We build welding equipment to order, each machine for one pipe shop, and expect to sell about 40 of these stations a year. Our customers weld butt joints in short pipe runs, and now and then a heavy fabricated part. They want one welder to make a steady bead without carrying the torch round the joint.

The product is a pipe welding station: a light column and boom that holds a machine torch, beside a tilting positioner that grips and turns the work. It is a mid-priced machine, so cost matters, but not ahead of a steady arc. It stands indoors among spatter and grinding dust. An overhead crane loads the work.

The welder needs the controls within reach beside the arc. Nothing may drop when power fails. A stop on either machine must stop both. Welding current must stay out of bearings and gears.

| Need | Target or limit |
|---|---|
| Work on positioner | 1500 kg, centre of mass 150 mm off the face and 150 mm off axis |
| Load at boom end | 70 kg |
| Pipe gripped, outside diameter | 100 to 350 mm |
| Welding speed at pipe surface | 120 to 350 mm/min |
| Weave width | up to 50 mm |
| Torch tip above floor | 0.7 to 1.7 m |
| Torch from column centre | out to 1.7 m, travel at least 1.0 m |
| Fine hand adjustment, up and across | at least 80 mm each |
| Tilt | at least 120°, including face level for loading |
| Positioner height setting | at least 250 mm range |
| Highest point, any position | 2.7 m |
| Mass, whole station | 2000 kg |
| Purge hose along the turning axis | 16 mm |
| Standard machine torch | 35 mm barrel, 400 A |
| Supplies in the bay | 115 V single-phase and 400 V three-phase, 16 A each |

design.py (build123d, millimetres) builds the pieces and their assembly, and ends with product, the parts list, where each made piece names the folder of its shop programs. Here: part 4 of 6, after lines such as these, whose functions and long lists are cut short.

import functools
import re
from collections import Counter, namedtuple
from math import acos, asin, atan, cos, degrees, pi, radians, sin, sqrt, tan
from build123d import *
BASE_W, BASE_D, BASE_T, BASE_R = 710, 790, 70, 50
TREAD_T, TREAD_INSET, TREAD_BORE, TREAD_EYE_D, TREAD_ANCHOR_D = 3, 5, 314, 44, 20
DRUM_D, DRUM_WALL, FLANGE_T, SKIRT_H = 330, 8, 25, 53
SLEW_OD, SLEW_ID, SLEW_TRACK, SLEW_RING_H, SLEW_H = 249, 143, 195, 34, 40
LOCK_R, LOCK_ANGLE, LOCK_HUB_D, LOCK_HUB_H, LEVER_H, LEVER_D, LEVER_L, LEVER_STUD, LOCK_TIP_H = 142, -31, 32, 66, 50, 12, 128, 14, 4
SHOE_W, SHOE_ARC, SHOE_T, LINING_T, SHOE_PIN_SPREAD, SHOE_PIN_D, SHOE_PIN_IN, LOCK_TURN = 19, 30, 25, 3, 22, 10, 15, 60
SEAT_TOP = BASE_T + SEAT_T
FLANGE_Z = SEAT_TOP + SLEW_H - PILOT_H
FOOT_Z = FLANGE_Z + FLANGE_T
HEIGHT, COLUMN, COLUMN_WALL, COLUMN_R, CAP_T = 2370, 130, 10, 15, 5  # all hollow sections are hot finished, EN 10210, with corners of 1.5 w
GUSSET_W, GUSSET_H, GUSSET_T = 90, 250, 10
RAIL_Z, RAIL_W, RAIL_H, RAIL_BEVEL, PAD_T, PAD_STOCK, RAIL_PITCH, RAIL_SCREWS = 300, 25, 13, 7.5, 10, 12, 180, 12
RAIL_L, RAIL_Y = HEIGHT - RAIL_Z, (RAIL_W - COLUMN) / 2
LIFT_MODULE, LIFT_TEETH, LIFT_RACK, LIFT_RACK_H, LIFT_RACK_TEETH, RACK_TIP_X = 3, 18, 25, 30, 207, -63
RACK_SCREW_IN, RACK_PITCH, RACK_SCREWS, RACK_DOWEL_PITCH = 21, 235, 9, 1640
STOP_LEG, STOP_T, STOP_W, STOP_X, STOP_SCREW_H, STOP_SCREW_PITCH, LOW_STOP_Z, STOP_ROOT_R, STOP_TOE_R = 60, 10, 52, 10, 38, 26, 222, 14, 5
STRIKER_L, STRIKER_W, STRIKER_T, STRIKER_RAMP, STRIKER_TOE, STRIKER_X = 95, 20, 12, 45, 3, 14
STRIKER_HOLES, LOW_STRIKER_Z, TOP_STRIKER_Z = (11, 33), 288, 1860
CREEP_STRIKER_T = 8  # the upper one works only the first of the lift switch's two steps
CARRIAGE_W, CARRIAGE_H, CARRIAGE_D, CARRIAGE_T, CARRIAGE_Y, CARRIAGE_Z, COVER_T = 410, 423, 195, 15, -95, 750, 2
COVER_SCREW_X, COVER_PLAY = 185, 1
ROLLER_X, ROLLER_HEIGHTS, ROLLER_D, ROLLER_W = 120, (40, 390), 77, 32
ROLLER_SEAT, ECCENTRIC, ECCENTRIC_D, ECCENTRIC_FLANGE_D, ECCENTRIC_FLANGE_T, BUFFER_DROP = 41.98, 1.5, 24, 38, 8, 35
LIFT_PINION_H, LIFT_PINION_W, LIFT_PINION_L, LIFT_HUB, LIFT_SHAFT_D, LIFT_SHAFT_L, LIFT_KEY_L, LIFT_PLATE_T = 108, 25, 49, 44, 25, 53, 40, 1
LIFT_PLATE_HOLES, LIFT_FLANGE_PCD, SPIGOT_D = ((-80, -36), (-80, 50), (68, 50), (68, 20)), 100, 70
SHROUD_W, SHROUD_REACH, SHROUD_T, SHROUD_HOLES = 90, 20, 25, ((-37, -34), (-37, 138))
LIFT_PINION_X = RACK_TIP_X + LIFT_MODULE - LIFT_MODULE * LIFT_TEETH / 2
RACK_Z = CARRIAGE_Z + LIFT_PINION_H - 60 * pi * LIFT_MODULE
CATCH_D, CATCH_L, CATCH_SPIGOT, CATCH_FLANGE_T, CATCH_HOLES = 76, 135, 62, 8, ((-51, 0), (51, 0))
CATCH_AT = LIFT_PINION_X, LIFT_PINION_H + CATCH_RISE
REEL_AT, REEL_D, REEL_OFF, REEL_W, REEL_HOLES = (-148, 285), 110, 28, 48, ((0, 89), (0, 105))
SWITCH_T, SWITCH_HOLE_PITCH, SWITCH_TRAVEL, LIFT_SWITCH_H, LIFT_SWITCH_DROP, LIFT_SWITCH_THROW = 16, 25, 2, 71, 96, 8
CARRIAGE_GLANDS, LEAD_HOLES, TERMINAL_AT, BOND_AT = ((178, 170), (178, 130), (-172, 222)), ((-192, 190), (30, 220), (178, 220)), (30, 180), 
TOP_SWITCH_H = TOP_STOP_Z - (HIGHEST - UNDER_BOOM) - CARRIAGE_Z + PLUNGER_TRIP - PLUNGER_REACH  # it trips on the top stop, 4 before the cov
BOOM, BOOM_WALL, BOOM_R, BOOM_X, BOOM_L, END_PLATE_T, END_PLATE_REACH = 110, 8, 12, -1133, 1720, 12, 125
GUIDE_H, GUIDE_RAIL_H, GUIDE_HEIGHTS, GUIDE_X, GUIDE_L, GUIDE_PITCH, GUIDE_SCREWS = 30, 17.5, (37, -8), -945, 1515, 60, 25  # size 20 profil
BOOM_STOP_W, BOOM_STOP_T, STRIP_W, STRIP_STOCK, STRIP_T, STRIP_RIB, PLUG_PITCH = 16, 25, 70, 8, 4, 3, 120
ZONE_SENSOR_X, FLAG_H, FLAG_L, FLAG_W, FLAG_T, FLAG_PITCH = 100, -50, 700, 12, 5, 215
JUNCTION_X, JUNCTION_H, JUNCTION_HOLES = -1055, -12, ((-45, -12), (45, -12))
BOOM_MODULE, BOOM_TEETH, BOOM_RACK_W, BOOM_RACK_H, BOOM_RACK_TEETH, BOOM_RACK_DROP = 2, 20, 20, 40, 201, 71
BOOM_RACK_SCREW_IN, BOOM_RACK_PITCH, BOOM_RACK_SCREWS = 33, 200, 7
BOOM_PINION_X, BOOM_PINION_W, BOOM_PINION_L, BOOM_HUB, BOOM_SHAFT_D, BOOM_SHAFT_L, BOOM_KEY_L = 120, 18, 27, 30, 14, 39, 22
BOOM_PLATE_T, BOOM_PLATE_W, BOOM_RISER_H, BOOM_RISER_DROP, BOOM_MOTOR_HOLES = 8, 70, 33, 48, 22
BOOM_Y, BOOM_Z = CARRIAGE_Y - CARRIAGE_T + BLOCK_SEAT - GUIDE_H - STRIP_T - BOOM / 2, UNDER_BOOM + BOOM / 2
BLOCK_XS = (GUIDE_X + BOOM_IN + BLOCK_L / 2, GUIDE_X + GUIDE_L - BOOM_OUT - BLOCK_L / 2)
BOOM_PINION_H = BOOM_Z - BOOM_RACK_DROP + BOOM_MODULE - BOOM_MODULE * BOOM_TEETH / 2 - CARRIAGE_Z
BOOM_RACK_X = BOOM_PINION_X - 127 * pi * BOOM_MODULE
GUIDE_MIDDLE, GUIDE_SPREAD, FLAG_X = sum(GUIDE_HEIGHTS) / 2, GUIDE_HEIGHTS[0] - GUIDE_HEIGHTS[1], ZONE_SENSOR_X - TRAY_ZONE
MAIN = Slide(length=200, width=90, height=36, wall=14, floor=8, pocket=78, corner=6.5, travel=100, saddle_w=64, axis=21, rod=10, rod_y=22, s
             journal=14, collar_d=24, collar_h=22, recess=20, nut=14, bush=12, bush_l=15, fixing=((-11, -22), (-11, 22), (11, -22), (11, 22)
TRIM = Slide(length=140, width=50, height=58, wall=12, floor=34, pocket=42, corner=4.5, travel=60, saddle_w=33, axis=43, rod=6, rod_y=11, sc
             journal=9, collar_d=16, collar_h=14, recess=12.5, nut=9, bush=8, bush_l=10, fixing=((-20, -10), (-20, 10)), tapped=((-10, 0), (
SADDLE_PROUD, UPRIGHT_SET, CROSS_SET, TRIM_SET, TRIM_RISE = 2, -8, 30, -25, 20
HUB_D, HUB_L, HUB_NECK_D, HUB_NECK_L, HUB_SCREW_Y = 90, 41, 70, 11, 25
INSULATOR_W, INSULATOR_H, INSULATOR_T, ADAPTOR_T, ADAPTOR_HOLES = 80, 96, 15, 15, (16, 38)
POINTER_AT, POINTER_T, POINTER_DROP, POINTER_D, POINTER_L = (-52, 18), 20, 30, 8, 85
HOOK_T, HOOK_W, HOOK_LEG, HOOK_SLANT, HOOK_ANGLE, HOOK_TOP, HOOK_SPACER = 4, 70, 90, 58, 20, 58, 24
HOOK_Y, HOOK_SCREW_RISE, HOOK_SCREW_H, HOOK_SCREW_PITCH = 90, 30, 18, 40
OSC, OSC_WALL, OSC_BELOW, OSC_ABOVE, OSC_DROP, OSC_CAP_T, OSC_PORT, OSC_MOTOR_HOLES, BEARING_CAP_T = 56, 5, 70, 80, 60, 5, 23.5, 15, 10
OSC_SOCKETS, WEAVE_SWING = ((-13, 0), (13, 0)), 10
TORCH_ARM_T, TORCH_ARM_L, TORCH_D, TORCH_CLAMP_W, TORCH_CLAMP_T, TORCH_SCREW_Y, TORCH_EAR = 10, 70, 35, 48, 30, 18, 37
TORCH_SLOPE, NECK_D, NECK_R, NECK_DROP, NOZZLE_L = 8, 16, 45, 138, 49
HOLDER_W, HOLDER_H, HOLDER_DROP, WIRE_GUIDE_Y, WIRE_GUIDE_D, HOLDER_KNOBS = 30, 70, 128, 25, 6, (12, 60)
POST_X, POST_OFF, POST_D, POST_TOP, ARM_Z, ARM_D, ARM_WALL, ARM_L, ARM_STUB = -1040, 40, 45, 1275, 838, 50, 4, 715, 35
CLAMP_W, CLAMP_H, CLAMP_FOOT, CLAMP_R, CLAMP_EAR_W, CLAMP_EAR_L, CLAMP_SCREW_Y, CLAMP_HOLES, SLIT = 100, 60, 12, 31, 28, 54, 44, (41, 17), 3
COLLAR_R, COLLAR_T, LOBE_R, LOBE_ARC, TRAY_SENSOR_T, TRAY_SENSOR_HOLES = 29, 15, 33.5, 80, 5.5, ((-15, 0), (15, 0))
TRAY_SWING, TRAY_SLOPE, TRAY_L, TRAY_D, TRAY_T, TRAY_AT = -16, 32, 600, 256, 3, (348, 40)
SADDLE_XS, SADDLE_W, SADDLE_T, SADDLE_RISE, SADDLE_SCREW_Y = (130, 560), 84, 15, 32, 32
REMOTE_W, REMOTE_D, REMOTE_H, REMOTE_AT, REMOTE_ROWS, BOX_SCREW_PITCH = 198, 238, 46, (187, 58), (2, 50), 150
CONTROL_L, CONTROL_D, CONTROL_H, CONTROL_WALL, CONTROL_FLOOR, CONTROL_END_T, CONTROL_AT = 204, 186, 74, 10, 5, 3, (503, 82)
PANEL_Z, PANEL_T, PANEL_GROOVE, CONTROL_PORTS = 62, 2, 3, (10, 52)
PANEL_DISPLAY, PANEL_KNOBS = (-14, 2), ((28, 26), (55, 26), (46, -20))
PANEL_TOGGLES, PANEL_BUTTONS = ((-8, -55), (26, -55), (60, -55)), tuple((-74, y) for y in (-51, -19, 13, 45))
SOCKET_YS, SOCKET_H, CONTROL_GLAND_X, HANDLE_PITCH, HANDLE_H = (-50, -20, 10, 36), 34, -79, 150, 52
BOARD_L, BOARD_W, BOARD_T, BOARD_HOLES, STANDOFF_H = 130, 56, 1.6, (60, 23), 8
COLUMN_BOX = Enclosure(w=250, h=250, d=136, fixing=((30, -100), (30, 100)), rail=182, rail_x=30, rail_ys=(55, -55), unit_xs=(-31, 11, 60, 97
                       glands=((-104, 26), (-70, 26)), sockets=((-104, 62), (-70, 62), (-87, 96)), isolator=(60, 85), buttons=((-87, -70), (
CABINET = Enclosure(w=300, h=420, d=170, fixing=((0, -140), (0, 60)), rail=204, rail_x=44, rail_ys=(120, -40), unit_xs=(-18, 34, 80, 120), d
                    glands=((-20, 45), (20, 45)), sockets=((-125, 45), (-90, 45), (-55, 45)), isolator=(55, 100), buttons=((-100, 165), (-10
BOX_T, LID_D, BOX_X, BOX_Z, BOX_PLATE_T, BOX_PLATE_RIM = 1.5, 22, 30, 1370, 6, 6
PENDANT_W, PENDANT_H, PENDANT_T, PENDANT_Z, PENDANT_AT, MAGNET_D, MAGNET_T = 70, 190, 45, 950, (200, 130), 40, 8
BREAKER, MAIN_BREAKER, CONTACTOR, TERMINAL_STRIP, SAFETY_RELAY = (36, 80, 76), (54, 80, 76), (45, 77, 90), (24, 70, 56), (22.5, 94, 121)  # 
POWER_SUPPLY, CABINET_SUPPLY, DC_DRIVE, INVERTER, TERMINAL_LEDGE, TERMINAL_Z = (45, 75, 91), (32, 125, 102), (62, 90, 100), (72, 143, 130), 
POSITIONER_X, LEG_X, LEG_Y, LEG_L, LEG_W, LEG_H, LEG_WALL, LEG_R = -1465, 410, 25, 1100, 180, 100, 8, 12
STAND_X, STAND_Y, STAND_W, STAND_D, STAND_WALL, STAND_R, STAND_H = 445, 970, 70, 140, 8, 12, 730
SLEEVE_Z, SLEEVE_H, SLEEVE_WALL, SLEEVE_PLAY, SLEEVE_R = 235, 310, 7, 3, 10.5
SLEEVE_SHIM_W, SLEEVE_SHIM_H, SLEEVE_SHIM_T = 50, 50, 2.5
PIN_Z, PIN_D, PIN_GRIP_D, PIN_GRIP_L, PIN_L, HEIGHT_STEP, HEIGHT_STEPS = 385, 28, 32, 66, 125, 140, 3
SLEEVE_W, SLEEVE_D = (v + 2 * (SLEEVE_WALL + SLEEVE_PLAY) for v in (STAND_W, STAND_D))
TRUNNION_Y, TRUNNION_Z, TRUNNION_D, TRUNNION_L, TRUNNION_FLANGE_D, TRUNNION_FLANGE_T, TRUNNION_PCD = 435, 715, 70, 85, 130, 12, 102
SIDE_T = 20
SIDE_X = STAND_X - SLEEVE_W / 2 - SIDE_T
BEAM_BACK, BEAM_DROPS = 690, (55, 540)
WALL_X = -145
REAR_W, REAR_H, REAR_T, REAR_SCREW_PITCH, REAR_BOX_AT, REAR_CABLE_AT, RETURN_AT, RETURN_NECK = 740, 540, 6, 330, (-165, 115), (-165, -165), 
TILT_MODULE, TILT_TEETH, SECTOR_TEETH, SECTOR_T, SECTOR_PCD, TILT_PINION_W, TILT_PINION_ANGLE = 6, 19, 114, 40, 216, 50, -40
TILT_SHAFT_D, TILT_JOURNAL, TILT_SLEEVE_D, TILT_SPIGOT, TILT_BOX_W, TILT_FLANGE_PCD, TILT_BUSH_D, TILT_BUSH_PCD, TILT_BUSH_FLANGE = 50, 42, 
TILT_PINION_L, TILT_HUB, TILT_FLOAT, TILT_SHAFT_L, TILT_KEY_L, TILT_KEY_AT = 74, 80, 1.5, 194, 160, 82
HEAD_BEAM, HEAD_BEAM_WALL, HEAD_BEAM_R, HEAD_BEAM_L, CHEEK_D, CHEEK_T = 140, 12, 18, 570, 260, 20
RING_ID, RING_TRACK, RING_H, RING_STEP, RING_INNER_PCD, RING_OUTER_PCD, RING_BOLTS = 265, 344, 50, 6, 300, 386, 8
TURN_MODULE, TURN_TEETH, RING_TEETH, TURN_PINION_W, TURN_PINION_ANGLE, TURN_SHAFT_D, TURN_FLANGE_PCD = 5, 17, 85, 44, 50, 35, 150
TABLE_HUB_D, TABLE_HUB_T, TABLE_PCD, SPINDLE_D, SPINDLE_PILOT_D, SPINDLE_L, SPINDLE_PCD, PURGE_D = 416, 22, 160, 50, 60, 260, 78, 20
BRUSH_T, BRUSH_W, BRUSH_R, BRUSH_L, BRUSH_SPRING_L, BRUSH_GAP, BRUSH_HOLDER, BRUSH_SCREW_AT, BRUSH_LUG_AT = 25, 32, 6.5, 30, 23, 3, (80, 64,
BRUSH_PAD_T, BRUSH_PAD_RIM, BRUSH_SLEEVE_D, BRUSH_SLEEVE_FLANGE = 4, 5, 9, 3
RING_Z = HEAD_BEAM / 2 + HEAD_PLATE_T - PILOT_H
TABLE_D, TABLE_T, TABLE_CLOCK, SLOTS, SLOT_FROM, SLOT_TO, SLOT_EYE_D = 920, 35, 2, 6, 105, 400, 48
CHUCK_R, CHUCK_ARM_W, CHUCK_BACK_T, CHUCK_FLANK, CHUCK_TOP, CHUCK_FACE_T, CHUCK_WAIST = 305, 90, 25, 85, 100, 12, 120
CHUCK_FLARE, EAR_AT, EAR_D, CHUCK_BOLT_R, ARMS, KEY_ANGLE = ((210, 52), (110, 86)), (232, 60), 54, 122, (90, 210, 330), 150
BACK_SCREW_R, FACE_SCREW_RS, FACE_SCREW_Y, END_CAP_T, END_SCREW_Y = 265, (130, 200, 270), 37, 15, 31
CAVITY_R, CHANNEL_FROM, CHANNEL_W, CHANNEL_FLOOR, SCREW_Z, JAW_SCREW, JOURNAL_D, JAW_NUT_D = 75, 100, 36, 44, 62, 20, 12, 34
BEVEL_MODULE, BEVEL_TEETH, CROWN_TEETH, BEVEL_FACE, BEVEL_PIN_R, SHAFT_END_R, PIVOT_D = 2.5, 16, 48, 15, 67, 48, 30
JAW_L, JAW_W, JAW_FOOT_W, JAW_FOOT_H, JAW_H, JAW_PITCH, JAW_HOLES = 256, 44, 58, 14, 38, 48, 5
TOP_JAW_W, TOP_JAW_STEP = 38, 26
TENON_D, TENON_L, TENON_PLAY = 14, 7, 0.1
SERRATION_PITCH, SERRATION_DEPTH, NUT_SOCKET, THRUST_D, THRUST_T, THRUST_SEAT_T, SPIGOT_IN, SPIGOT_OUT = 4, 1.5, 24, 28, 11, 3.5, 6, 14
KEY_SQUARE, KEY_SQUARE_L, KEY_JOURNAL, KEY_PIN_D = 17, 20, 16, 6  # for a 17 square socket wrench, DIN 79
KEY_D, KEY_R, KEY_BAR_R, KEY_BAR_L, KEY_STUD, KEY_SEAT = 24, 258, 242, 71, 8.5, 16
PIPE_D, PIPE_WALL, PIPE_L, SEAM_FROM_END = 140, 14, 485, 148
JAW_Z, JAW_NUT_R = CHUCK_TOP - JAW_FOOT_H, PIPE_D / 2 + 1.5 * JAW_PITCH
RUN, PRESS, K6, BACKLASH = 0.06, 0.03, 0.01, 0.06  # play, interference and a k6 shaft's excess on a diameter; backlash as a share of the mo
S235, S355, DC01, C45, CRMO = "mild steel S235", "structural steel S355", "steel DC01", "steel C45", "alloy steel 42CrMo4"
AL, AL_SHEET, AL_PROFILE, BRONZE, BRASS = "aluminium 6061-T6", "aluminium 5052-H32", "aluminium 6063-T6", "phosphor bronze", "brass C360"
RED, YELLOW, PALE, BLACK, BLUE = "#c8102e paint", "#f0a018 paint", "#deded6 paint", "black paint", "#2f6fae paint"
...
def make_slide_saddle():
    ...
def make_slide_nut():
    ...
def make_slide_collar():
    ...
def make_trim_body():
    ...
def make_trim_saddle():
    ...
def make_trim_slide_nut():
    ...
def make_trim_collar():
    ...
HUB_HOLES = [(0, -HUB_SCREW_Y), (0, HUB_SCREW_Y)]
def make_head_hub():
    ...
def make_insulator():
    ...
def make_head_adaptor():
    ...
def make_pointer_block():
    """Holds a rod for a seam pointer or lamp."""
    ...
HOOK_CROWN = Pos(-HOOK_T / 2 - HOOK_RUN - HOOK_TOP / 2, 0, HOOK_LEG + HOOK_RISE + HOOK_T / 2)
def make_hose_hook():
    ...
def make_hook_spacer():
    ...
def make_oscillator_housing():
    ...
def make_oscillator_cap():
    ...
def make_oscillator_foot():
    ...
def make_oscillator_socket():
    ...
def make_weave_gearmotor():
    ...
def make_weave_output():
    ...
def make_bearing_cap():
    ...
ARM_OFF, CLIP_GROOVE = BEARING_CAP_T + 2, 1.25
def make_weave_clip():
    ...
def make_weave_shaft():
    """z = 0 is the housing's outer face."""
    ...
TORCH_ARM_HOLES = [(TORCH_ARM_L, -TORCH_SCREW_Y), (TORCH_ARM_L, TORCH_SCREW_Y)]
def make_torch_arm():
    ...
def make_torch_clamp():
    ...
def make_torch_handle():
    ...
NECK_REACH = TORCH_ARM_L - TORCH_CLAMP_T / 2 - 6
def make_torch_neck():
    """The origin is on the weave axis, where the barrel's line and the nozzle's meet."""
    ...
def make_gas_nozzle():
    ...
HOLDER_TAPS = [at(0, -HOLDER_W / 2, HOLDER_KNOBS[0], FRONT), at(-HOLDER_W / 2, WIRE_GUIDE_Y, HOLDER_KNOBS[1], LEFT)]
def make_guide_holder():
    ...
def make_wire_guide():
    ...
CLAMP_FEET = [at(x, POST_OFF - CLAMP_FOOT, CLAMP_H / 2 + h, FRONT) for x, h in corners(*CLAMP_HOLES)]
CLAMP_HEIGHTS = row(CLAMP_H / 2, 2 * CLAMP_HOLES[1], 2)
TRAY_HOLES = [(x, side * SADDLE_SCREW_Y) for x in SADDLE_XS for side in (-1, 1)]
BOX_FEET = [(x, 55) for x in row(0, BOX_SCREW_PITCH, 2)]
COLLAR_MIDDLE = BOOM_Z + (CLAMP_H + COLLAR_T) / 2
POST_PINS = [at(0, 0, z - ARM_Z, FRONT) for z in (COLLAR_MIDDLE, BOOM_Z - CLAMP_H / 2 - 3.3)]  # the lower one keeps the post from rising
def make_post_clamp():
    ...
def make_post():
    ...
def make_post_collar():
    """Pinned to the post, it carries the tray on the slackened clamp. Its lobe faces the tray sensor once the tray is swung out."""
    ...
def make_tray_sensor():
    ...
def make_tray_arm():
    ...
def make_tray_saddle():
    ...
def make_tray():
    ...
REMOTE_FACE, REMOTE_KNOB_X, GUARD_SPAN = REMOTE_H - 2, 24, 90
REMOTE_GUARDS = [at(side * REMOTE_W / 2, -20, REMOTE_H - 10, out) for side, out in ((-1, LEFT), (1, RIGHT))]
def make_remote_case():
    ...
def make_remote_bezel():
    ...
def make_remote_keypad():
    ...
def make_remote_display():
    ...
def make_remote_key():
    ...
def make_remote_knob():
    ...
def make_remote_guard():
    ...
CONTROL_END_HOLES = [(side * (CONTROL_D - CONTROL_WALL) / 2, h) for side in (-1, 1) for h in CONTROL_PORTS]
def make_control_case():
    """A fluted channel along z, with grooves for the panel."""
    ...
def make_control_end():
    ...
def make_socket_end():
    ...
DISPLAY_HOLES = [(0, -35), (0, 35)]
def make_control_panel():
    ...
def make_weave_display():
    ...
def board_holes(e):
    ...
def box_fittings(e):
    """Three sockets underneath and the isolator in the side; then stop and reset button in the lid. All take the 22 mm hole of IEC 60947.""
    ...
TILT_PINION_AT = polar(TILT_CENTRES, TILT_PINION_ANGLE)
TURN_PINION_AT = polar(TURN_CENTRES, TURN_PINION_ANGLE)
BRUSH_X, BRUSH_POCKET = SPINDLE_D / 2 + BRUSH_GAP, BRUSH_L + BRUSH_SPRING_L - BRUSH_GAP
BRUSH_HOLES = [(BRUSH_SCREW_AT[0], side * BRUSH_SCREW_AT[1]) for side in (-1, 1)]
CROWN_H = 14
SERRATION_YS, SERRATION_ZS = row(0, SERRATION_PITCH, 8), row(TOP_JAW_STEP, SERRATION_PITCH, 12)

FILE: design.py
@made("Crown pivot", BRONZE, "bronze")
def make_crown_pivot():
    seat, end = PIVOT_D - 2 + 2 * PRESS, CHUCK_BACK_T - SPIGOT_IN - 1
    with BuildPart() as pivot:
        turned((PURGE_D, end), (seat - 1, end), (seat, end - 2), (seat, 0), (PIVOT_D - RUN, 0), (PIVOT_D - RUN, -CROWN_H - 0.1), (40, -CROWN_H - 0.1), (40, -CROWN_H - 5), (PURGE_D, -CROWN_H - 5))
    return pivot.part


@bought("Crown wheel", "hardened bevel gear module 2.5, 48 teeth", STEEL, 1100)
def make_crown_wheel():
    back = SCREW_Z - CHUCK_BACK_T
    with BuildPart() as wheel:
        turned((PIVOT_D, back), (110, back), (117.6, 22.9), (90.4, 17.6), (84, back - CROWN_H), (PIVOT_D, back - CROWN_H))
        bevel_teeth(CROWN_TEETH, BEVEL_TEETH)
    return wheel.part


def bevel_pinion(name, bore, pin):
    @bought(name, f"hardened bevel gear module 2.5, 16 teeth, bore {bore}", STEEL, 140)
    def make():
        with BuildPart() as gear:
            turned((bore, 73.5), (28, 73.5), (28, 60.8), (33.8, 60.8), (26, 46.8), (bore, 46.8))
            bevel_teeth(BEVEL_TEETH, CROWN_TEETH)
            drill([at(0, 14, BEVEL_PIN_R, BACK)], pin, 28)
        return gear.part
    return make()


THRUST_BEARING = "thrust ball bearing 51201, 12 x 28 x 11, 19 kN static"


@bought("Thrust race", THRUST_BEARING, STEEL, 23)
def make_thrust_race():
    with BuildPart() as race:
        boss(THRUST_D, -THRUST_T, -THRUST_SEAT_T)
        boss(JOURNAL_D, -THRUST_T, 0, mode=CUT)
    return race.part


@bought("Thrust seat", THRUST_BEARING, STEEL, 11)
def make_thrust_seat():
    with BuildPart() as seat:
        boss(THRUST_D, -THRUST_SEAT_T, 0)
        boss(JOURNAL_D + 0.2, -THRUST_SEAT_T, 0, mode=CUT)
    return seat.part


@made("Jaw screw", C45, STEEL)
def make_jaw_screw():
    """z is the distance from the chuck's axis."""
    journal, inner, outer, end = JOURNAL_D - RUN, CHANNEL_FROM + 0.2, CHUCK_R - THRUST_T, CHUCK_R + END_CAP_T
    with BuildPart() as spindle:
        turned((0, end), (journal - 1, end), (journal, end - 0.5), (journal, outer), (JAW_SCREW - 3, outer), (JAW_SCREW, outer - 1.5), (JAW_SCREW, inner + 1.5), (JAW_SCREW - 3, inner),
               (journal, inner), (journal, SHAFT_END_R + 0.5), (journal - 1, SHAFT_END_R), (0, SHAFT_END_R))
        thread(JAW_SCREW, outer, inner)
        ream([at(0, JOURNAL_D / 2, BEVEL_PIN_R, BACK)], 4, JOURNAL_D)
    return spindle.part


@made("Jaw nut", BRONZE, "bronze")
def make_jaw_nut():
    d, top = JAW_NUT_D - RUN, JAW_Z + NUT_SOCKET - SCREW_Z - 0.5
    with BuildPart() as barrel:
        turned((0, top), (d - 2, top), (d, top - 1), (d, -15), (d - 2, -16), (0, -16))
        tap([at(JAW_NUT_D / 2, 0, 0, RIGHT)], JAW_SCREW, JAW_NUT_D)
    return barrel.part


@made("Master jaw", CRMO, DARK)
def make_master_jaw():
    with BuildPart() as jaw:
        block(0, JAW_L, -(JAW_FOOT_W - 0.1) / 2, (JAW_FOOT_W - 0.1) / 2, 0, JAW_FOOT_H - 0.1)
        block(0, JAW_L, -JAW_W / 2, JAW_W / 2, 0, JAW_H)
        boss(JAW_NUT_D, 0, NUT_SOCKET, Pos(1.5 * JAW_PITCH, 0), CUT)
        tap([Pos((k + 0.5) * JAW_PITCH, 0, JAW_H) for k in range(JAW_HOLES) if k != 1], 12, JAW_H)
        tap([Pos(1.5 * JAW_PITCH, 0, JAW_H)], 12, JAW_H - NUT_SOCKET)  # the second hole ends in the nut's socket
        hole("ream", [Pos(k * JAW_PITCH, 0, JAW_H) for k in range(1, JAW_HOLES)], TENON_D, TENON_L + 1, False, sink=TENON_D + 1)  # a seat for the top jaw's tenon at each of its places
    return jaw.part


@made("Top jaw", CRMO, "#6e6b66 steel")
def make_top_jaw():
    with BuildPart() as jaw:
        for k, height in enumerate((2 * TOP_JAW_STEP, TOP_JAW_STEP)):
            block(k * JAW_PITCH, (k + 1) * JAW_PITCH, -TOP_JAW_W / 2, TOP_JAW_W / 2, 0, height)
            counterbore([Pos((k + 0.5) * JAW_PITCH, 0, height)], 12, height, height - 12)
        boss(TENON_D - TENON_PLAY, -TENON_L, 0, Pos(JAW_PITCH, 0))  # this round tenon takes the grip's thrust off the screws
        for plane, places in ((Plane.XY, SERRATION_YS), (Plane.XZ, SERRATION_ZS)):  # crossed 90 degree grooves leave teeth on the gripping face
            with BuildSketch(plane):
                with Locations(*[(0, v) for v in places]):
                    RegularPolygon(SERRATION_DEPTH, 4)
            extrude(amount=2 * TOP_JAW_STEP, both=True, mode=CUT)
    return jaw.part

@made("Chuck key", CRMO, DARK)
def make_chuck_key():
    journal, neck, shoulder, end = KEY_JOURNAL - RUN, 18 - RUN, CHUCK_WAIST + 0.1, KEY_R + KEY_SQUARE_L
    with BuildPart() as shaft:
        turned((0, end), (KEY_D - 3, end), (KEY_D, end - 1.5), (KEY_D, shoulder), (neck, shoulder), (neck, CAVITY_R), (neck - 1, CAVITY_R - 1), (journal, CAVITY_R - 1),
               (journal, SHAFT_END_R + 0.5), (journal - 1, SHAFT_END_R), (0, SHAFT_END_R))
        with BuildSketch(Plane.XY.offset(KEY_R)):
            Circle(KEY_D)
            Rectangle(KEY_SQUARE, KEY_SQUARE, mode=CUT)
        extrude(amount=KEY_SQUARE_L, mode=CUT)
        ream([at(0, KEY_JOURNAL / 2, BEVEL_PIN_R, BACK)], KEY_PIN_D, KEY_JOURNAL)
        ream([at(KEY_D / 2, 0, KEY_BAR_R, RIGHT)], 10, KEY_D)
    return shaft.part


@made("Key bar", C45, DARK)
def make_key_bar():
    half, shoulder, seat = KEY_BAR_L / 2, KEY_BAR_L / 2 - KEY_STUD, 10 + PRESS
    with BuildPart() as bar:
        turned((0, half), (4.6, half), (6, half - 0.7), (6, shoulder), (9.5, shoulder), (9.5, KEY_SEAT / 2), (seat, KEY_SEAT / 2 - 1),
               (seat, 1 - KEY_SEAT / 2), (9.5, -KEY_SEAT / 2), (9.5, -shoulder), (6, -shoulder), (6, 0.7 - half), (4.6, -half), (0, -half))
        thread(6, half, shoulder + 1.5)
        thread(6, -half, -shoulder - 1.5)
    return bar.part


@bought("Pipe", "workpiece: steel pipe 140 x 14 with a tacked V joint", "#57524d steel", 20700, prop=True, inside="#1c1a18 steel")
def make_pipe():
    seam, bore = PIPE_L - SEAM_FROM_END, PIPE_D - 2 * PIPE_WALL
    with BuildPart() as pipe:
        turned((bore, PIPE_L), (PIPE_D - 8, PIPE_L), (PIPE_D, PIPE_L - 3), (PIPE_D, seam + 8), (bore + 4, seam + 1), (bore + 4, seam - 1), (PIPE_D, seam - 8), (PIPE_D, 0), (bore, 0))
    return pipe.part


# ---------------------------------------------------------------- where things stand

def Z(z):
    return Pos(0, 0, z)


def across(x, up=RIGHT):
    """A place on the trunnions' line, x from the positioner's middle."""
    return at(POSITIONER_X + x, TRUNNION_Y, TRUNNION_Z, up)


def screw_end(place, s):
    return place * at(s.length / 2, 0, s.axis, RIGHT)


def unit_places(e):
    return [(x, y) for xs, y in zip((e.unit_xs, e.drive_xs), e.rail_ys) for x in xs]


def in_boxes(places):
    return [box * spot for box, e in zip(BOXES, ENCLOSURES) for spot in places(e)]


SIDES = ((-1, LEFT), (1, RIGHT))
LOCK = Location((0, -LOCK_R, FOOT_Z), LOCK_ANGLE)
LEVER = LOCK * at(0, 0, LEVER_H, RIGHT)
RAILS = [Location((side * (COLUMN / 2 + PAD_T), RAIL_Y, RAIL_Z), 90 - 90 * side) for side in (-1, 1)]
RACK = Location((RACK_TIP_X + LIFT_RACK_H / 2, -(COLUMN + LIFT_RACK) / 2, RACK_Z), 180)
RACK_FRONT = at(RACK_TIP_X + RACK_SCREW_IN, -COLUMN / 2 - LIFT_RACK, RACK_Z, FRONT)
CARRIAGE = at(0, CARRIAGE_Y, CARRIAGE_Z, FRONT)
STUDS = [CARRIAGE * spot for spot in spots(ROLLERS, 0, DOWN)]
LIFT_DRIVE = CARRIAGE * Pos(LIFT_PINION_X, LIFT_PINION_H, CARRIAGE_T + LIFT_PLATE_T)
CATCH = CARRIAGE * Pos(*CATCH_AT, CARRIAGE_T)
REEL = CARRIAGE * at(*REEL_AT, 0, DOWN)
TOP_SWITCH = CARRIAGE * Pos(STOP_X, TOP_SWITCH_H)
LIFT_SWITCH = CARRIAGE * at(STRIKER_X, LIFT_SWITCH_H, 0, DOWN)
TERMINALS = CARRIAGE * Pos(*TERMINAL_AT, CARRIAGE_T)
SHROUD = CARRIAGE * Pos(LIFT_PINION_X, LIFT_PINION_H, -SHROUD_T)
BOOM_DRIVE = CARRIAGE * Pos(BOOM_PINION_X, BOOM_PINION_H, CARRIAGE_T + BOOM_RISER_H + BOOM_PLATE_T)
BOOM_SHAFT = BOOM_DRIVE * Rot(0, 0, 90)
BOOM_BACK = Pos(0, BOOM_Y + BOOM / 2, BOOM_Z)
GUIDES = [BOOM_BACK * at(GUIDE_X, STRIP_T, h, BACK) for h in GUIDE_HEIGHTS]
JUNCTION = BOOM_BACK * at(JUNCTION_X, 0, JUNCTION_H, BACK, LEFT)
UPRIGHT = at(BOOM_X - END_PLATE_T, BOOM_Y, BOOM_Z, LEFT, UP)
CROSS = UPRIGHT * Location((UPRIGHT_SET, 0, MAIN.height + SADDLE_PROUD), -90)
HUB = CROSS * Pos(CROSS_SET, 0, MAIN.height + SADDLE_PROUD)
ADAPTOR = HUB * Z(HUB_L + INSULATOR_T)
TRIMMER = ADAPTOR * Location((0, TRIM_RISE, ADAPTOR_T), 90)
SADDLES, TRIM_SADDLE = [UPRIGHT * Pos(UPRIGHT_SET, 0), CROSS * Pos(CROSS_SET, 0)], TRIMMER * Pos(TRIM_SET, 0)
POINTER = TRIMMER * at(POINTER_AT[0], -TRIM.width / 2, POINTER_AT[1], FRONT)
HOOK = Pos(BOOM_X - END_PLATE_T - HOOK_SPACER, BOOM_Y + HOOK_Y, BOOM_Z + HOOK_SCREW_RISE - HOOK_SCREW_H)
OSCILLATOR = Pos((TRIMMER * Pos(TRIM_SET - OSC_DROP, 0, TRIM.height + SADDLE_PROUD + OSC / 2)).position)
WEAVE = OSCILLATOR * at(-OSC / 2, 0, 0, LEFT)
TORCH_ARM = WEAVE * Location((0, 0, ARM_OFF), TORCH_SLOPE)
BARREL = TORCH_ARM * at(0, 0, TORCH_ARM_T + TORCH_CLAMP_W / 2, RIGHT, DOWN)
NECK = Pos(BARREL.position)
HOLDER = NECK * Z(-HOLDER_DROP)
CLAMP = Pos(POST_X, BOOM_Y - BOOM / 2 - POST_OFF, BOOM_Z - CLAMP_H / 2)
POST = Location((POST_X, BOOM_Y - BOOM / 2 - POST_OFF, ARM_Z), TRAY_SWING)
TRAY_SENSOR = at(POST_X, BOOM_Y - BOOM / 2, COLLAR_MIDDLE, FRONT)
TRAY = POST * Rot(TRAY_SLOPE, 0, 0) * Z(SADDLE_RISE)
REMOTE_BOX, CONTROL = TRAY * Pos(*REMOTE_AT, TRAY_T), TRAY * Pos(*CONTROL_AT, TRAY_T)
PANEL = CONTROL * Z(PANEL_Z + PANEL_T)
SOCKETS = [CONTROL * at(-CONTROL_L / 2 - CONTROL_END_T, y, SOCKET_H, LEFT) for y in SOCKET_YS]
CONTROL_GLAND = CONTROL * at(CONTROL_GLAND_X, -CONTROL_D / 2, SOCKET_H, FRONT)
STANDS = [Pos(POSITIONER_X + side * STAND_X, STAND_Y) for side in (-1, 1)]
SHIM_ZS = row(SLEEVE_Z + SLEEVE_H / 2, SLEEVE_H - SLEEVE_SHIM_H, 2)
SLEEVE_SHIMS = [*((k, at(0, side * (SLEEVE_D / 2 - SLEEVE_WALL), z, (0, -side, 0))) for k in (0, 1) for side, z in zip((-1, 1), SHIM_ZS)),
                *((0, at(side * (SLEEVE_W / 2 - SLEEVE_WALL), 0, z, (-side, 0, 0))) for side in (-1, 1) for z in SHIM_ZS)]  # the left sleeve guides sideways, and the right one floats
HEIGHT_PINS = [stand * at(-side * SLEEVE_W / 2, 0, PIN_Z, inward) for stand, (side, inward) in zip(STANDS, SIDES[::-1])]
REAR = at(POSITIONER_X, TRUNNION_Y + BEAM_BACK, TRUNNION_Z - sum(BEAM_DROPS) / 2, BACK, LEFT)
RETURN, REAR_BUSH = REAR * Pos(*RETURN_AT, REAR_T), REAR * Pos(*REAR_CABLE_AT, REAR_T)
BOXES = [at(BOX_X, COLUMN / 2 + BOX_PLATE_T, BOX_Z, BACK, LEFT), REAR * Pos(*REAR_BOX_AT, REAR_T + BOX_PLATE_T)]
ENCLOSURES = [COLUMN_BOX, CABINET]
UNITS = [box * spots(unit_places(e), BOX_T) for box, e in zip(BOXES, ENCLOSURES)]
UNIT_SIZES = [(BREAKER, CONTACTOR, POWER_SUPPLY, TERMINAL_STRIP, DC_DRIVE, DC_DRIVE, SAFETY_RELAY), (MAIN_BREAKER, CONTACTOR, CABINET_SUPPLY, TERMINAL_STRIP, INVERTER, INVERTER, SAFETY_RELAY)]
FITTINGS = in_boxes(box_fittings)
PENDANT_SOCKETS, LINK_SOCKETS, (MAINS_INLET, WELD_SOCKET), ISOLATORS, STOP_BUTTONS, RESET_BUTTONS = (FITTINGS[k::6] for k in range(6))
PENDANTS = [at(0, COLUMN / 2, PENDANT_Z, BACK, LEFT), REAR * Pos(*PENDANT_AT, REAR_T)]
STANDOFFS = [*in_boxes(lambda e: spots(board_holes(e), BOX_T)), *CONTROL * spots(corners(*BOARD_HOLES), CONTROL_FLOOR)]
TRUNNIONS = [across(-side * (SIDE_X + SIDE_T), inward) for side, inward in SIDES[::-1]]
TILT_DRIVE = across(WALL_X) * Pos(*TILT_PINION_AT)
TILT_SHAFT = TILT_DRIVE * Location((0, 0, -TILT_BOX_W - TILT_PINION_L), mesh_angle(TILT_PINION_ANGLE, SECTOR_TEETH, TILT_TEETH))
TILT_BUSH = TRUNNIONS[0] * Pos(*TILT_PINION_AT)
SECTOR = across(-HEAD_BEAM_L / 2 - CHEEK_T - SECTOR_T)
HEAD = across(0, FRONT)
HEAD_PLATE = HEAD * Z(HEAD_BEAM / 2)
TURN_DRIVE = HEAD_PLATE * Pos(*TURN_PINION_AT)
TURN_SHAFT = TURN_DRIVE * Rot(0, 0, TABLE_CLOCK + mesh_angle(TURN_PINION_ANGLE - TABLE_CLOCK, RING_TEETH, TURN_TEETH))
BRUSHES = [HEAD * Rot(0, 0, a) * at(BRUSH_X, 0, -HEAD_BEAM / 2 - BRUSH_PAD_T, DOWN) for a in (0, 180)]
BRUSH_LUGS = [holder * Pos(*BRUSH_LUG_AT, BRUSH_HOLDER[2]) for holder in BRUSHES]
BRUSH_SLEEVES = [holder * spot for holder in BRUSHES for spot in spots(BRUSH_HOLES, BRUSH_HOLDER[2])]
TABLE_HUB = HEAD * Location((0, 0, RING_Z + RING_H), TABLE_CLOCK)
TABLE = TABLE_HUB * Z(TABLE_HUB_T + TABLE_T)
CHUCK_SHAFTS = [TABLE * radial(0, a, SCREW_Z) for a in (*ARMS, KEY_ANGLE)]
JAWS = [TABLE * Rot(0, 0, a) * Pos(PIPE_D / 2, 0, JAW_Z) for a in ARMS]

if __name__ == "__main__":
    roller_inner, roller_outer = ring("Roller inner ring", "BEARING 6004", 27, 20, 12), ring("Roller outer ring", "BEARING 6004", 42, 27.05, 12)
    assembly = Compound(children=[
        make_base(),  # Base-1
        Z(BASE_T) * make_tread_plate(),  # Tread plate-1
        *spots(TREAD_SCREWS, BASE_T + TREAD_T) * screw("Tread screw", "ISO7380 M5x12", ZINC),  # Tread screw
        Z(BASE_T) * make_swivel_seat(),  # Swivel seat-1
        Z(SEAT_TOP) * make_swivel_inner_ring(),  # Swivel inner ring-1
        Z(SEAT_TOP) * make_swivel_outer_ring(),  # Swivel outer ring-1
        *spots(SLEW_INNER_HOLES, SEAT_TOP + SLEW_RING_H - 11) * screw("Seat screw", "ISO4762 M10x60"),  # Seat screw
        Z(FLANGE_Z) * make_column_flange(),  # Column flange-1
        Z(FLANGE_Z - SKIRT_H) * make_drum_skirt(),  # Drum skirt-1
        *spots(SLEW_OUTER_HOLES, FOOT_Z) * screw("Flange bolt", "ISO4017 M10x45", ZINC),  # Flange bolt
        *[*(Z(FLANGE_Z) * spot for spot in NIPPLES), *(pin * at(0, 0, -TRUNNION_FLANGE_T, DOWN) for pin in TRUNNIONS)] * make_grease_nipple(),  # Grease nipple
        LOCK * make_lock_spindle(),  # Lock spindle-1
        LOCK * Z(-LOCK_SHANK) * make_lock_tip(),  # Lock tip-1
        Z(SEAT_TOP + LINING_T) * make_lock_shoe(),  # Lock shoe-1
        Z(SEAT_TOP) * make_lock_lining(),  # Lock lining-1
        *spots(SHOE_PINS, FLANGE_Z + SHOE_PIN_IN, DOWN) * ring("Shoe pin", "ISO2338 10x40", SHOE_PIN_D, 0, 40),  # Shoe pin
        LEVER * make_lock_lever(),  # Lock lever-1
        LEVER * Z(LEVER_L - LEVER_STUD) * ball_knob("Lock ball", 32, 10, PLASTIC),  # Lock ball-1

        Z(FOOT_Z) * make_column(),  # Column-1
        Z(HEIGHT - CAP_T) * make_column_cap(),  # Column cap-1
        *[Rot(0, 0, a) * at(COLUMN / 2, GUSSET_T / 2, FOOT_Z, FRONT) for a in (0, 180)] * make_column_gusset(),  # Column gusset
        *[rail * Pos(PAD_STOCK / 2 - PAD_T, 0) for rail in RAILS] * make_rail_pad(),  # Rail pad
        *RAILS * make_column_rail(),  # Column rail
        *[rail * at(RAIL_H - 5.5, 0, z, RIGHT) for rail in RAILS for z in RAIL_HOLES] * screw("Rail screw", "ISO4762 M5x16", ZINC),  # Rail screw
        RACK * make_lift_rack(),  # Lift rack-1
        *[RACK_FRONT * Pos(0, z) for z in RACK_HOLES] * screw("Rack screw", "ISO10642 M6x35"),  # Rack screw
        *[RACK_FRONT * at(0, z, 0, DOWN) for z in RACK_DOWELS] * ring("Rack dowel", "ISO2338 8x35", 8, 0, 35),  # Rack dowel
        *STOPS * make_lift_stop(),  # Lift stop
        *[stop * spot for stop in STOPS for spot in STOP_HOLES] * screw("Stop screw", "ISO4762 M10x20", YELLOW),  # Stop screw
        STRIKERS[0] * make_striker(),  # Striker-1
        STRIKERS[1] * make_creep_striker(),  # Creep striker-1
        *[striker * Pos(x, 0, t) for striker, t in zip(STRIKERS, (STRIKER_T, CREEP_STRIKER_T)) for x in STRIKER_HOLES] * screw("Striker screw", "ISO10642 M5x20"),  # Striker screw

        CARRIAGE * make_carriage_plate(),  # Carriage plate-1
        CARRIAGE * at(0, (CARRIAGE_H - COVER_PLAY) / 2, CARRIAGE_D, DOWN) * make_carriage_cover(),  # Carriage cover-1
        *[CARRIAGE * at(x, 0, CARRIAGE_T, LEFT, UP) for x in (COVER_T - CARRIAGE_W / 2, CARRIAGE_W / 2)] * make_cover_side(),  # Cover side
        *[CARRIAGE * spot * Z(COVER_T + play) for spot, play in zip(COVER_SCREWS, (COVER_PLAY, COVER_PLAY, 0, 0))] * screw("Cover screw", "ISO7380 M5x12", ZINC),  # Cover screw
        CARRIAGE * BUFFER * Z(BUFFER_DROP) * screw("Buffer bolt", "ISO4017 M8x50", ZINC),  # Buffer bolt-1
        CARRIAGE * BUFFER * Z(COVER_T + COVER_PLAY) * nut("Buffer nut", "ISO4032 M8", 8, 6.8),  # Buffer nut-1
        *STUDS * make_roller_stud(),  # Roller stud
        *[stud * Z(ROLLER_OFF) for stud in STUDS] * make_roller(),  # Roller
        *[stud * Z(ROLLER_OFF + z) for stud in STUDS for z in (0, ROLLER_W - 12)] * roller_inner,  # Roller inner ring
        *[stud * Z(ROLLER_OFF + z) for stud in STUDS for z in (0, ROLLER_W - 12)] * roller_outer,  # Roller outer ring
        *[stud * Z(ROLLER_OFF + ROLLER_W) for stud in STUDS] * ring("Roller washer", "large washer ISO 7093 M8", 24, 8.4, 2, finish=ZINC, material="steel"),  # Roller washer
        *[stud * Z(ROLLER_OFF + ROLLER_W + 2) for stud in STUDS] * screw("Roller screw", "ISO7380 M8x16"),  # Roller screw
        *CARRIAGE * spots(ECCENTRICS, CARRIAGE_T) * make_roller_eccentric(),  # Roller eccentric
        *[stud * at(0, 0, -CARRIAGE_T - ECCENTRIC_FLANGE_T, DOWN) for stud in STUDS] * nut("Stud nut", "ISO4032 M16", 16, 14.8),  # Stud nut
        LIFT_DRIVE * Z(-LIFT_PLATE_T) * make_lift_motor_plate(),  # Lift motor plate-1
        LIFT_DRIVE * make_lift_gearmotor(),  # Lift gearmotor-1
        LIFT_DRIVE * make_lift_output(),  # Lift output-1
        LIFT_DRIVE * Z(LIFT_PINION_L / 2 - LIFT_SHAFT_L) * key("Lift key", LIFT_SHAFT_D, LIFT_KEY_L),  # Lift key-1
        LIFT_DRIVE * Z(-LIFT_SHAFT_L) * make_lift_pinion(),  # Lift pinion-1
        LIFT_DRIVE * radial(LIFT_SHAFT_D / 2 + 8, 180, (LIFT_PINION_W + LIFT_PINION_L) / 2 - LIFT_SHAFT_L) * screw("Lift set screw", "ISO4026 M6x8"),  # Lift set screw-1
        *LIFT_DRIVE * spots(bolt_circle(LIFT_FLANGE_PCD, 4, 45), -LIFT_PLATE_T, DOWN) * screw("Lift flange screw", "ISO10642 M8x20"),  # Lift flange screw
        *LIFT_DRIVE * spots(LIFT_PLATE_HOLES, 0) * screw("Lift plate screw", "ISO4762 M8x25"),  # Lift plate screw
        CATCH * make_fall_catch(),  # Fall catch-1
        CATCH * make_catch_pinion(),  # Catch pinion-1
        *CATCH * spots(CATCH_HOLES, CATCH_FLANGE_T) * screw("Catch screw", "ISO4762 M10x20"),  # Catch screw
        REEL * make_cable_reel(),  # Cable reel-1
        *REEL * spots(REEL_HOLES, 4) * screw("Reel screw", "ISO4762 M5x12"),  # Reel screw
        CARRIAGE * CABLE_ARM * make_cable_arm(),  # Cable arm-1
        *CARRIAGE * CABLE_ARM * CABLE_ARM_HOLES * screw("Cable arm screw", "ISO4762 M5x16"),  # Cable arm screw
        *CARRIAGE * CABLE_ARM * GRIPS * gland("Loop grip"),  # Loop grip
        TOP_SWITCH * make_top_switch(),  # Top switch-1
        TOP_SWITCH * make_top_switch_plunger(),  # Top switch plunger-1
        *TOP_SWITCH * spots(SWITCH_HOLES, 6 - SWITCH_T, DOWN) * screw("Top switch screw", "ISO4762 M5x20"),  # Top switch screw
        LIFT_SWITCH * make_lift_switch(),  # Lift switch-1
        LIFT_SWITCH * make_lift_switch_lever(),  # Lift switch lever-1
        *LIFT_SWITCH * spots(SWITCH_HOLES, SWITCH_T - 6) * screw("Lift switch screw", "ISO4762 M5x20"),  # Lift switch screw
        *CARRIAGE * spots(BOOM_SENSORS, 0, DOWN) * make_boom_sensor(),  # Boom sensor
        TERMINALS * make_carriage_terminals(),  # Carriage terminals-1
        *TERMINALS * spots(TERMINAL_HOLES, 4) * screw("Terminal screw", "ISO4762 M5x12"),  # Terminal screw
        CARRIAGE * Pos(*BOND_AT, CARRIAGE_T) * toothed_washer("Carriage earth washer"),  # Carriage earth washer-1
        CARRIAGE * Pos(*BOND_AT, CARRIAGE_T + 1) * screw("Carriage earth screw", "ISO7380 M5x10", ZINC),  # Carriage earth screw-1
        SHROUD * make_lift_pinion_guard(),  # Lift pinion guard-1
        *SHROUD * spots(SHROUD_HOLES, 0, DOWN) * screw("Lift guard screw", "ISO10642 M5x35"),  # Lift guard screw
        BOOM_DRIVE * Pos(0, -BOOM_RISER_DROP, -BOOM_PLATE_T - BOOM_RISER_H) * make_boom_motor_riser(),  # Boom motor riser-1
        BOOM_DRIVE * Z(-BOOM_PLATE_T) * make_boom_motor_plate(),  # Boom motor plate-1
        BOOM_DRIVE * make_boom_gearmotor(),  # Boom gearmotor-1
        BOOM_SHAFT * make_boom_output(),  # Boom output-1
        BOOM_SHAFT * Z(BOOM_PINION_L / 2 - BOOM_SHAFT_L) * key("Boom key", BOOM_SHAFT_D, BOOM_KEY_L),  # Boom key-1
        BOOM_SHAFT * at(0, 0, BOOM_PINION_L - BOOM_SHAFT_L, DOWN) * make_boom_pinion(),  # Boom pinion-1
        BOOM_SHAFT * radial(BOOM_SHAFT_D / 2 + 8, 180, (BOOM_PINION_L - BOOM_PINION_W) / 2 - BOOM_SHAFT_L) * screw("Boom set screw", "ISO4026 M4x8"),  # Boom set screw-1
        *BOOM_DRIVE * spots(corners(BOOM_MOTOR_HOLES, BOOM_MOTOR_HOLES), -BOOM_PLATE_T, DOWN) * screw("Boom flange screw", "ISO10642 M5x16"),  # Boom flange screw
        *BOOM_DRIVE * spots(RISER_HOLES, 0) * screw("Riser screw", "ISO4762 M8x55"),  # Riser screw
        *[BOOM_BACK * at(x, STRIP_T, h, BACK) for x in BLOCK_XS for h in GUIDE_HEIGHTS] * make_guide_block(),  # Guide block
        *CARRIAGE * spots(BLOCK_SCREWS, 6, DOWN) * screw("Block screw", "ISO4762 M5x10"),  # Block screw

        at(BOOM_X, BOOM_Y, BOOM_Z, RIGHT) * make_boom(),  # Boom-1
        at(BOOM_X + BOOM_L, BOOM_Y, BOOM_Z, RIGHT) * make_boom_cap(),  # Boom cap-1
        UPRIGHT * Z(-END_PLATE_T) * make_boom_end_plate(),  # Boom end plate-1
        BOOM_BACK * at(GUIDE_X, STRIP_STOCK / 2, GUIDE_MIDDLE, RIGHT) * make_guide_strip(),  # Guide strip-1
        *GUIDES * make_guide_rail(),  # Guide rail
        *[rail * Pos(x, 0, GUIDE_RAIL_H - 8.5) for rail in GUIDES for x in GUIDE_HOLES] * screw("Guide screw", "ISO4762 M5x20"),  # Guide screw
        BOOM_BACK * at(BOOM_RACK_X, BOOM_RACK_W / 2, BOOM_RACK_H / 2 - BOOM_RACK_DROP, RIGHT, DOWN) * make_boom_rack(),  # Boom rack-1

        *[BOOM_BACK * at(BOOM_RACK_X + x, BOOM_RACK_W, BOOM_RACK_SCREW_IN - BOOM_RACK_DROP, BACK) for x in BOOM_RACK_HOLES] * screw("Boom rack screw", "ISO10642 M6x30"),  # Boom rack screw
        BOOM_BACK * at(FLAG_X, BOOM_RACK_W + FLAG_T / 2, FLAG_H, RIGHT) * make_zone_flag(),  # Zone flag-1
        *[BOOM_BACK * at(FLAG_X + x, BOOM_RACK_W + FLAG_T, FLAG_H, BACK) for x in FLAG_HOLES] * screw("Flag screw", "ISO10642 M4x12"),  # Flag screw
        *[BOOM_BACK * Pos(x, BOOM_STOP_T / 2, GUIDE_HEIGHTS[1] - 10) for x in BOOM_STOP_XS] * make_boom_stop(),  # Boom stop
        *[BOOM_BACK * at(x, BOOM_STOP_T, h, BACK) for x in BOOM_STOP_XS for h in GUIDE_HEIGHTS] * screw("Boom stop screw", "ISO10642 M6x35"),  # Boom stop screw
        JUNCTION * make_boom_junction(),  # Boom junction-1
        *JUNCTION * spots(JUNCTION_HOLES, 6) * screw("Junction screw", "ISO4762 M5x12"),  # Junction screw

        *[UPRIGHT, CROSS] * make_slide_body(),  # Slide body
        *[slide * spot for slide in (UPRIGHT, CROSS) for spot in spots(MAIN.fixing, MAIN.floor)] * screw("Slide screw", "ISO10642 M6x20"),  # Slide screw
        *SADDLES * make_slide_saddle(),  # Slide saddle
        *[saddle * nut_seat(MAIN) for saddle in SADDLES] * make_slide_nut(),  # Slide nut
        *[saddle * seat * Z(-MAIN.bush_l) for saddle in SADDLES for seat in bush_seats(MAIN)] * slide_bush("Slide bush", MAIN),  # Slide bush
        *[slide * at(-MAIN.length / 2, side * MAIN.rod_y, MAIN.axis, RIGHT) for slide in (UPRIGHT, CROSS) for side in (-1, 1)] * ground_rod("Slide rod", MAIN.rod, MAIN.length),  # Slide rod
        *[screw_end(slide, MAIN) for slide in (UPRIGHT, CROSS)] * make_slide_collar(),  # Slide collar
        *[screw_end(slide, MAIN) * Z(MAIN.collar_h + 13) for slide in (UPRIGHT, CROSS)] * ring("Lead screw", "ROD M10x200", MAIN.screw, 0, -200),  # Lead screw
        *[screw_end(slide, MAIN) * at(0, 0, -MAIN.wall - 0.1, DOWN) for slide in (UPRIGHT, CROSS)] * nut("Collar nut", "ISO4035 M10", 10, 5),  # Collar nut
        *[screw_end(slide, MAIN) * Z(MAIN.collar_h) for slide in (UPRIGHT, CROSS)] * star_knob("Slide knob", 50, MAIN.screw),  # Slide knob
        HUB * make_head_hub(),  # Head hub-1
        *HUB * spots(MAIN.tapped, HUB_L - 13) * screw("Hub screw", "ISO4762 M6x40"),  # Hub screw
        HUB * Z(HUB_L) * make_insulator(),  # Insulator-1
        *ADAPTOR * spots(HUB_HOLES, -9) * ring("Insulator washer", "ISO7089 M8", 16, 8.4, 1.6),  # Insulator washer
        *ADAPTOR * spots(HUB_HOLES, 1.6 - 9) * screw("Insulator screw", "ISO4762 M8x20"),  # Insulator screw
        ADAPTOR * make_head_adaptor(),  # Head adaptor-1
        *ADAPTOR * spots(corners(*ADAPTOR_HOLES), ADAPTOR_T - 7) * screw("Adaptor screw", "ISO4762 M6x20"),  # Adaptor screw
        TRIMMER * make_trim_body(),  # Trim body-1
        *TRIMMER * spots(TRIM.fixing, TRIM.floor) * screw("Trim screw", "ISO10642 M6x45"),  # Trim screw
        TRIM_SADDLE * make_trim_saddle(),  # Trim saddle-1
        TRIM_SADDLE * nut_seat(TRIM) * make_trim_slide_nut(),  # Trim slide nut-1
        *[TRIM_SADDLE * seat * Z(-TRIM.bush_l) for seat in bush_seats(TRIM)] * slide_bush("Trim bush", TRIM),  # Trim bush
        *[TRIMMER * at(-TRIM.length / 2, side * TRIM.rod_y, TRIM.axis, RIGHT) for side in (-1, 1)] * ground_rod("Trim rod", TRIM.rod, TRIM.length),  # Trim rod
        screw_end(TRIMMER, TRIM) * make_trim_collar(),  # Trim collar-1
        screw_end(TRIMMER, TRIM) * Z(TRIM.collar_h + 8) * ring("Trim lead screw", "ROD M6x130", TRIM.screw, 0, -130),  # Trim lead screw-1
        screw_end(TRIMMER, TRIM) * at(0, 0, -TRIM.wall - 0.1, DOWN) * nut("Trim nut", "ISO4035 M6", 6, 3),  # Trim nut-1
        screw_end(TRIMMER, TRIM) * Z(TRIM.collar_h) * star_knob("Trim knob", 40, TRIM.screw, finish=ALU),  # Trim knob-1
        POINTER * make_pointer_block(),  # Pointer block-1
        POINTER * at(-POINTER_DROP, -POINTER_L / 2, POINTER_T / 2, BACK) * ground_rod("Pointer rod", POINTER_D, POINTER_L),  # Pointer rod-1
        *[*(slide * lock * Z(6) for slide, s in ((UPRIGHT, MAIN), (CROSS, MAIN), (TRIMMER, TRIM)) for lock in rod_locks(s)),
          POINTER * Pos(-POINTER_DROP, 0, POINTER_T)] * screw("Rod set screw", "ISO4026 M4x6"),  # Rod set screw
        POINTER * Z(POINTER_T) * star_knob("Pointer knob", 25, 6, 30, ALU),  # Pointer knob-1
        HOOK * make_hose_hook(),  # Hose hook-1
        *UPRIGHT * spots(HOOK_HOLES, 0) * make_hook_spacer(),  # Hook spacer
        *UPRIGHT * spots(HOOK_HOLES, HOOK_SPACER + HOOK_T) * screw("Hook screw", "ISO4762 M6x40"),  # Hook screw
        *HOOK * HOOK_CROWN * [Z(0), at(0, 0, -HOOK_T, DOWN)] * nut("Hook nut", "ISO4032 M8", 8, 6.8),  # Hook nut
        HOOK * HOOK_CROWN * Z(12) * star_knob("Hook knob", 40, 8, 25),  # Hook knob-1
        OSCILLATOR * Z(-OSC_BELOW) * make_oscillator_housing(),  # Oscillator housing-1
        *[OSCILLATOR * at(OSC / 2 - OSC_WALL, 0, OSC_DROP + x, LEFT) for x, _ in TRIM.tapped] * screw("Housing screw", "ISO10642 M5x12"),  # Housing screw
        OSCILLATOR * Z(OSC_ABOVE) * make_oscillator_cap(),  # Oscillator cap-1
        OSCILLATOR * at(0, 0, -OSC_BELOW, DOWN) * make_oscillator_foot(),  # Oscillator foot-1
        *OSCILLATOR * (spots(corners(OSC_PORT, OSC_PORT), OSC_ABOVE + OSC_CAP_T) + spots(corners(OSC_PORT, OSC_PORT), -OSC_BELOW - OSC_CAP_T, DOWN)) * screw("Cap screw", "ISO4762 M3x12", ZINC),  # Cap screw
        *OSCILLATOR * spots(OSC_SOCKETS, OSC_ABOVE + OSC_CAP_T) * make_oscillator_socket(),  # Oscillator socket
        WEAVE * Z(-OSC_WALL) * make_weave_gearmotor(),  # Weave gearmotor-1
        WEAVE * Location((0, 0, -OSC_WALL), TORCH_SLOPE + 90) * make_weave_output(),  # Weave output-1
        WEAVE * Rot(0, 0, TORCH_SLOPE + 90) * make_weave_shaft(),  # Weave shaft-1
        WEAVE * ring("Weave inner ring", "BEARING 6001", 17.1, 12, 8),  # Weave inner ring-1
        WEAVE * ring("Weave outer ring", "BEARING 6001", 28, 17.15, 8),  # Weave outer ring-1
        WEAVE * Z(-CLIP_GROOVE) * make_weave_clip(),  # Weave clip-1
        WEAVE * make_bearing_cap(),  # Bearing cap-1
        *WEAVE * spots(corners(OSC_MOTOR_HOLES, OSC_MOTOR_HOLES), BEARING_CAP_T - 5) * screw("Bearing cap screw", "ISO4762 M4x20", ZINC),  # Bearing cap screw
        TORCH_ARM * make_torch_arm(),  # Torch arm-1
        TORCH_ARM * at(0, 15, TORCH_ARM_T / 2, BACK) * screw("Arm set screw", "ISO4026 M5x10"),  # Arm set screw-1
        *TORCH_ARM * spots(TORCH_ARM_HOLES, 0, DOWN) * screw("Torch arm screw", "ISO4762 M5x20"),  # Torch arm screw
        BARREL * Z(TORCH_ARM_L - TORCH_CLAMP_T / 2) * make_torch_clamp(),  # Torch clamp-1
        BARREL * at(TORCH_CLAMP_W / 2, -TORCH_EAR, TORCH_ARM_L, RIGHT) * star_knob("Torch knob", 25, 6, 45, "#3a86b8 plastic"),  # Torch knob-1
        BARREL * Z(NECK_REACH) * make_torch_handle(),  # Torch handle-1
        NECK * make_torch_neck(),  # Torch neck-1
        NECK * Z(-NECK_DROP) * make_gas_nozzle(),  # Gas nozzle-1
        HOLDER * make_guide_holder(),  # Guide holder-1
        HOLDER * Pos(0, WIRE_GUIDE_Y, HOLDER_H + 13) * make_wire_guide(),  # Wire guide-1
        *[HOLDER * spot * Z(15 - (HOLDER_W - d) / 2) for spot, d in zip(HOLDER_TAPS, (NECK_D, WIRE_GUIDE_D))] * star_knob("Holder knob", 25, 6, 15),  # Holder knob

        CLAMP * make_post_clamp(),  # Post clamp-1
        *CLAMP * CLAMP_FEET * screw("Clamp foot screw", "ISO4762 M8x20", ZINC),  # Clamp foot screw
        *[CLAMP * at(CLAMP_EAR_W / 2, -CLAMP_SCREW_Y, z, RIGHT) for z in CLAMP_HEIGHTS] * screw("Clamp screw", "ISO4762 M8x30", ZINC),  # Clamp screw
        POST * make_post(),  # Post-1
        POST * Z(COLLAR_MIDDLE - COLLAR_T / 2 - ARM_Z) * make_post_collar(),  # Post collar-1
        *[POST * pin * Z(-55 / 2) for pin in POST_PINS] * ring("Collar pin", "slotted spring pin ISO 8752 6 x 55", 6, 0, 55, finish=DARK, material="spring steel"),  # Collar pin
        TRAY_SENSOR * make_tray_sensor(),  # Tray sensor-1
        *TRAY_SENSOR * spots(TRAY_SENSOR_HOLES, TRAY_SENSOR_T) * screw("Tray sensor screw", "ISO10642 M3x12"),  # Tray sensor screw
        POST * at(-ARM_STUB, 0, 0, RIGHT) * make_tray_arm(),  # Tray arm-1
        *[POST * at(-ARM_STUB, 0, 0, LEFT), POST * at(ARM_L - ARM_STUB, 0, 0, RIGHT), REAR_BUSH] * make_cable_bush(),  # Cable bush
        *[TRAY * at(x - SADDLE_T / 2, 0, -SADDLE_RISE, RIGHT) for x in SADDLE_XS] * make_tray_saddle(),  # Tray saddle
        TRAY * Pos(*TRAY_AT) * make_tray(),  # Tray-1
        *TRAY * spots(TRAY_HOLES, TRAY_T) * screw("Tray screw", "ISO10642 M4x12"),  # Tray screw
        *[box * spot for box in (REMOTE_BOX, CONTROL) for spot in spots(BOX_FEET, -TRAY_T, DOWN)] * screw("Foot screw", "ISO7380 M5x10"),  # Foot screw
        REMOTE_BOX * make_remote_case(),  # Remote case-1
        REMOTE_BOX * Z(REMOTE_FACE) * make_remote_bezel(),  # Remote bezel-1
        REMOTE_BOX * Z(REMOTE_FACE) * make_remote_keypad(),  # Remote keypad-1
        *REMOTE_BOX * spots([(-26, y) for y in REMOTE_ROWS], REMOTE_FACE) * make_remote_display(),  # Remote display
        *REMOTE_BOX * spots([(REMOTE_KNOB_X, y) for y in REMOTE_ROWS], REMOTE_FACE) * make_remote_knob(),  # Remote knob
        *REMOTE_BOX * spots([(x, -38) for x in row(0, 31, 5)] + [(x, REMOTE_ROWS[1]) for x in row(0, 132, 2)], REMOTE_FACE) * make_remote_key(),  # Remote key
        *REMOTE_BOX * REMOTE_GUARDS * make_remote_guard(),  # Remote guard
        CONTROL * at(-CONTROL_L / 2, 0, 0, RIGHT) * make_control_case(),  # Control case-1
        CONTROL * at(CONTROL_L / 2, 0, 0, RIGHT) * make_control_end(),  # Control end-1
        CONTROL * at(-CONTROL_L / 2 - CONTROL_END_T, 0, 0, RIGHT) * make_socket_end(),  # Socket end-1
        *[CONTROL * at(side * (CONTROL_L / 2 + CONTROL_END_T), y, z, out) for side, out in SIDES for y, z in CONTROL_END_HOLES] * screw("End screw", "ISO7380 M4x10", ZINC),  # End screw
        CONTROL * Z(PANEL_Z) * make_control_panel(),  # Control panel-1
        PANEL * Pos(*PANEL_DISPLAY, -PANEL_T) * make_weave_display(),  # Weave display-1
        *PANEL * spots(shifted(DISPLAY_HOLES, *PANEL_DISPLAY), 0) * screw("Display screw", "ISO7380 M3x8"),  # Display screw
        *PANEL * spots(PANEL_KNOBS, 0) * panel_part("Dial", "potentiometer 5k with knob", PLASTIC, 8, PANEL_T, (11, 16), (14, 14), (15, 0)),  # Dial
        *PANEL * spots(PANEL_TOGGLES, 0) * panel_part("Toggle", "toggle switch 24 V 3 A, centre off", "chrome", 8, PANEL_T, (4.5, 22), (3, 8), (8, 8), (8, 3), (13, 3), (13, 0)),  # Toggle
        *PANEL * spots(PANEL_BUTTONS, 0) * panel_part("Push button", "push button 24 V 1 A", PLASTIC, 8, PANEL_T, (8, 9), (9, 4), (13, 4), (13, 0)),  # Push button
        *PANEL * spots(PANEL_KNOBS + PANEL_TOGGLES + PANEL_BUTTONS, -PANEL_T) * panel_nut("Panel nut", 8),  # Panel nut
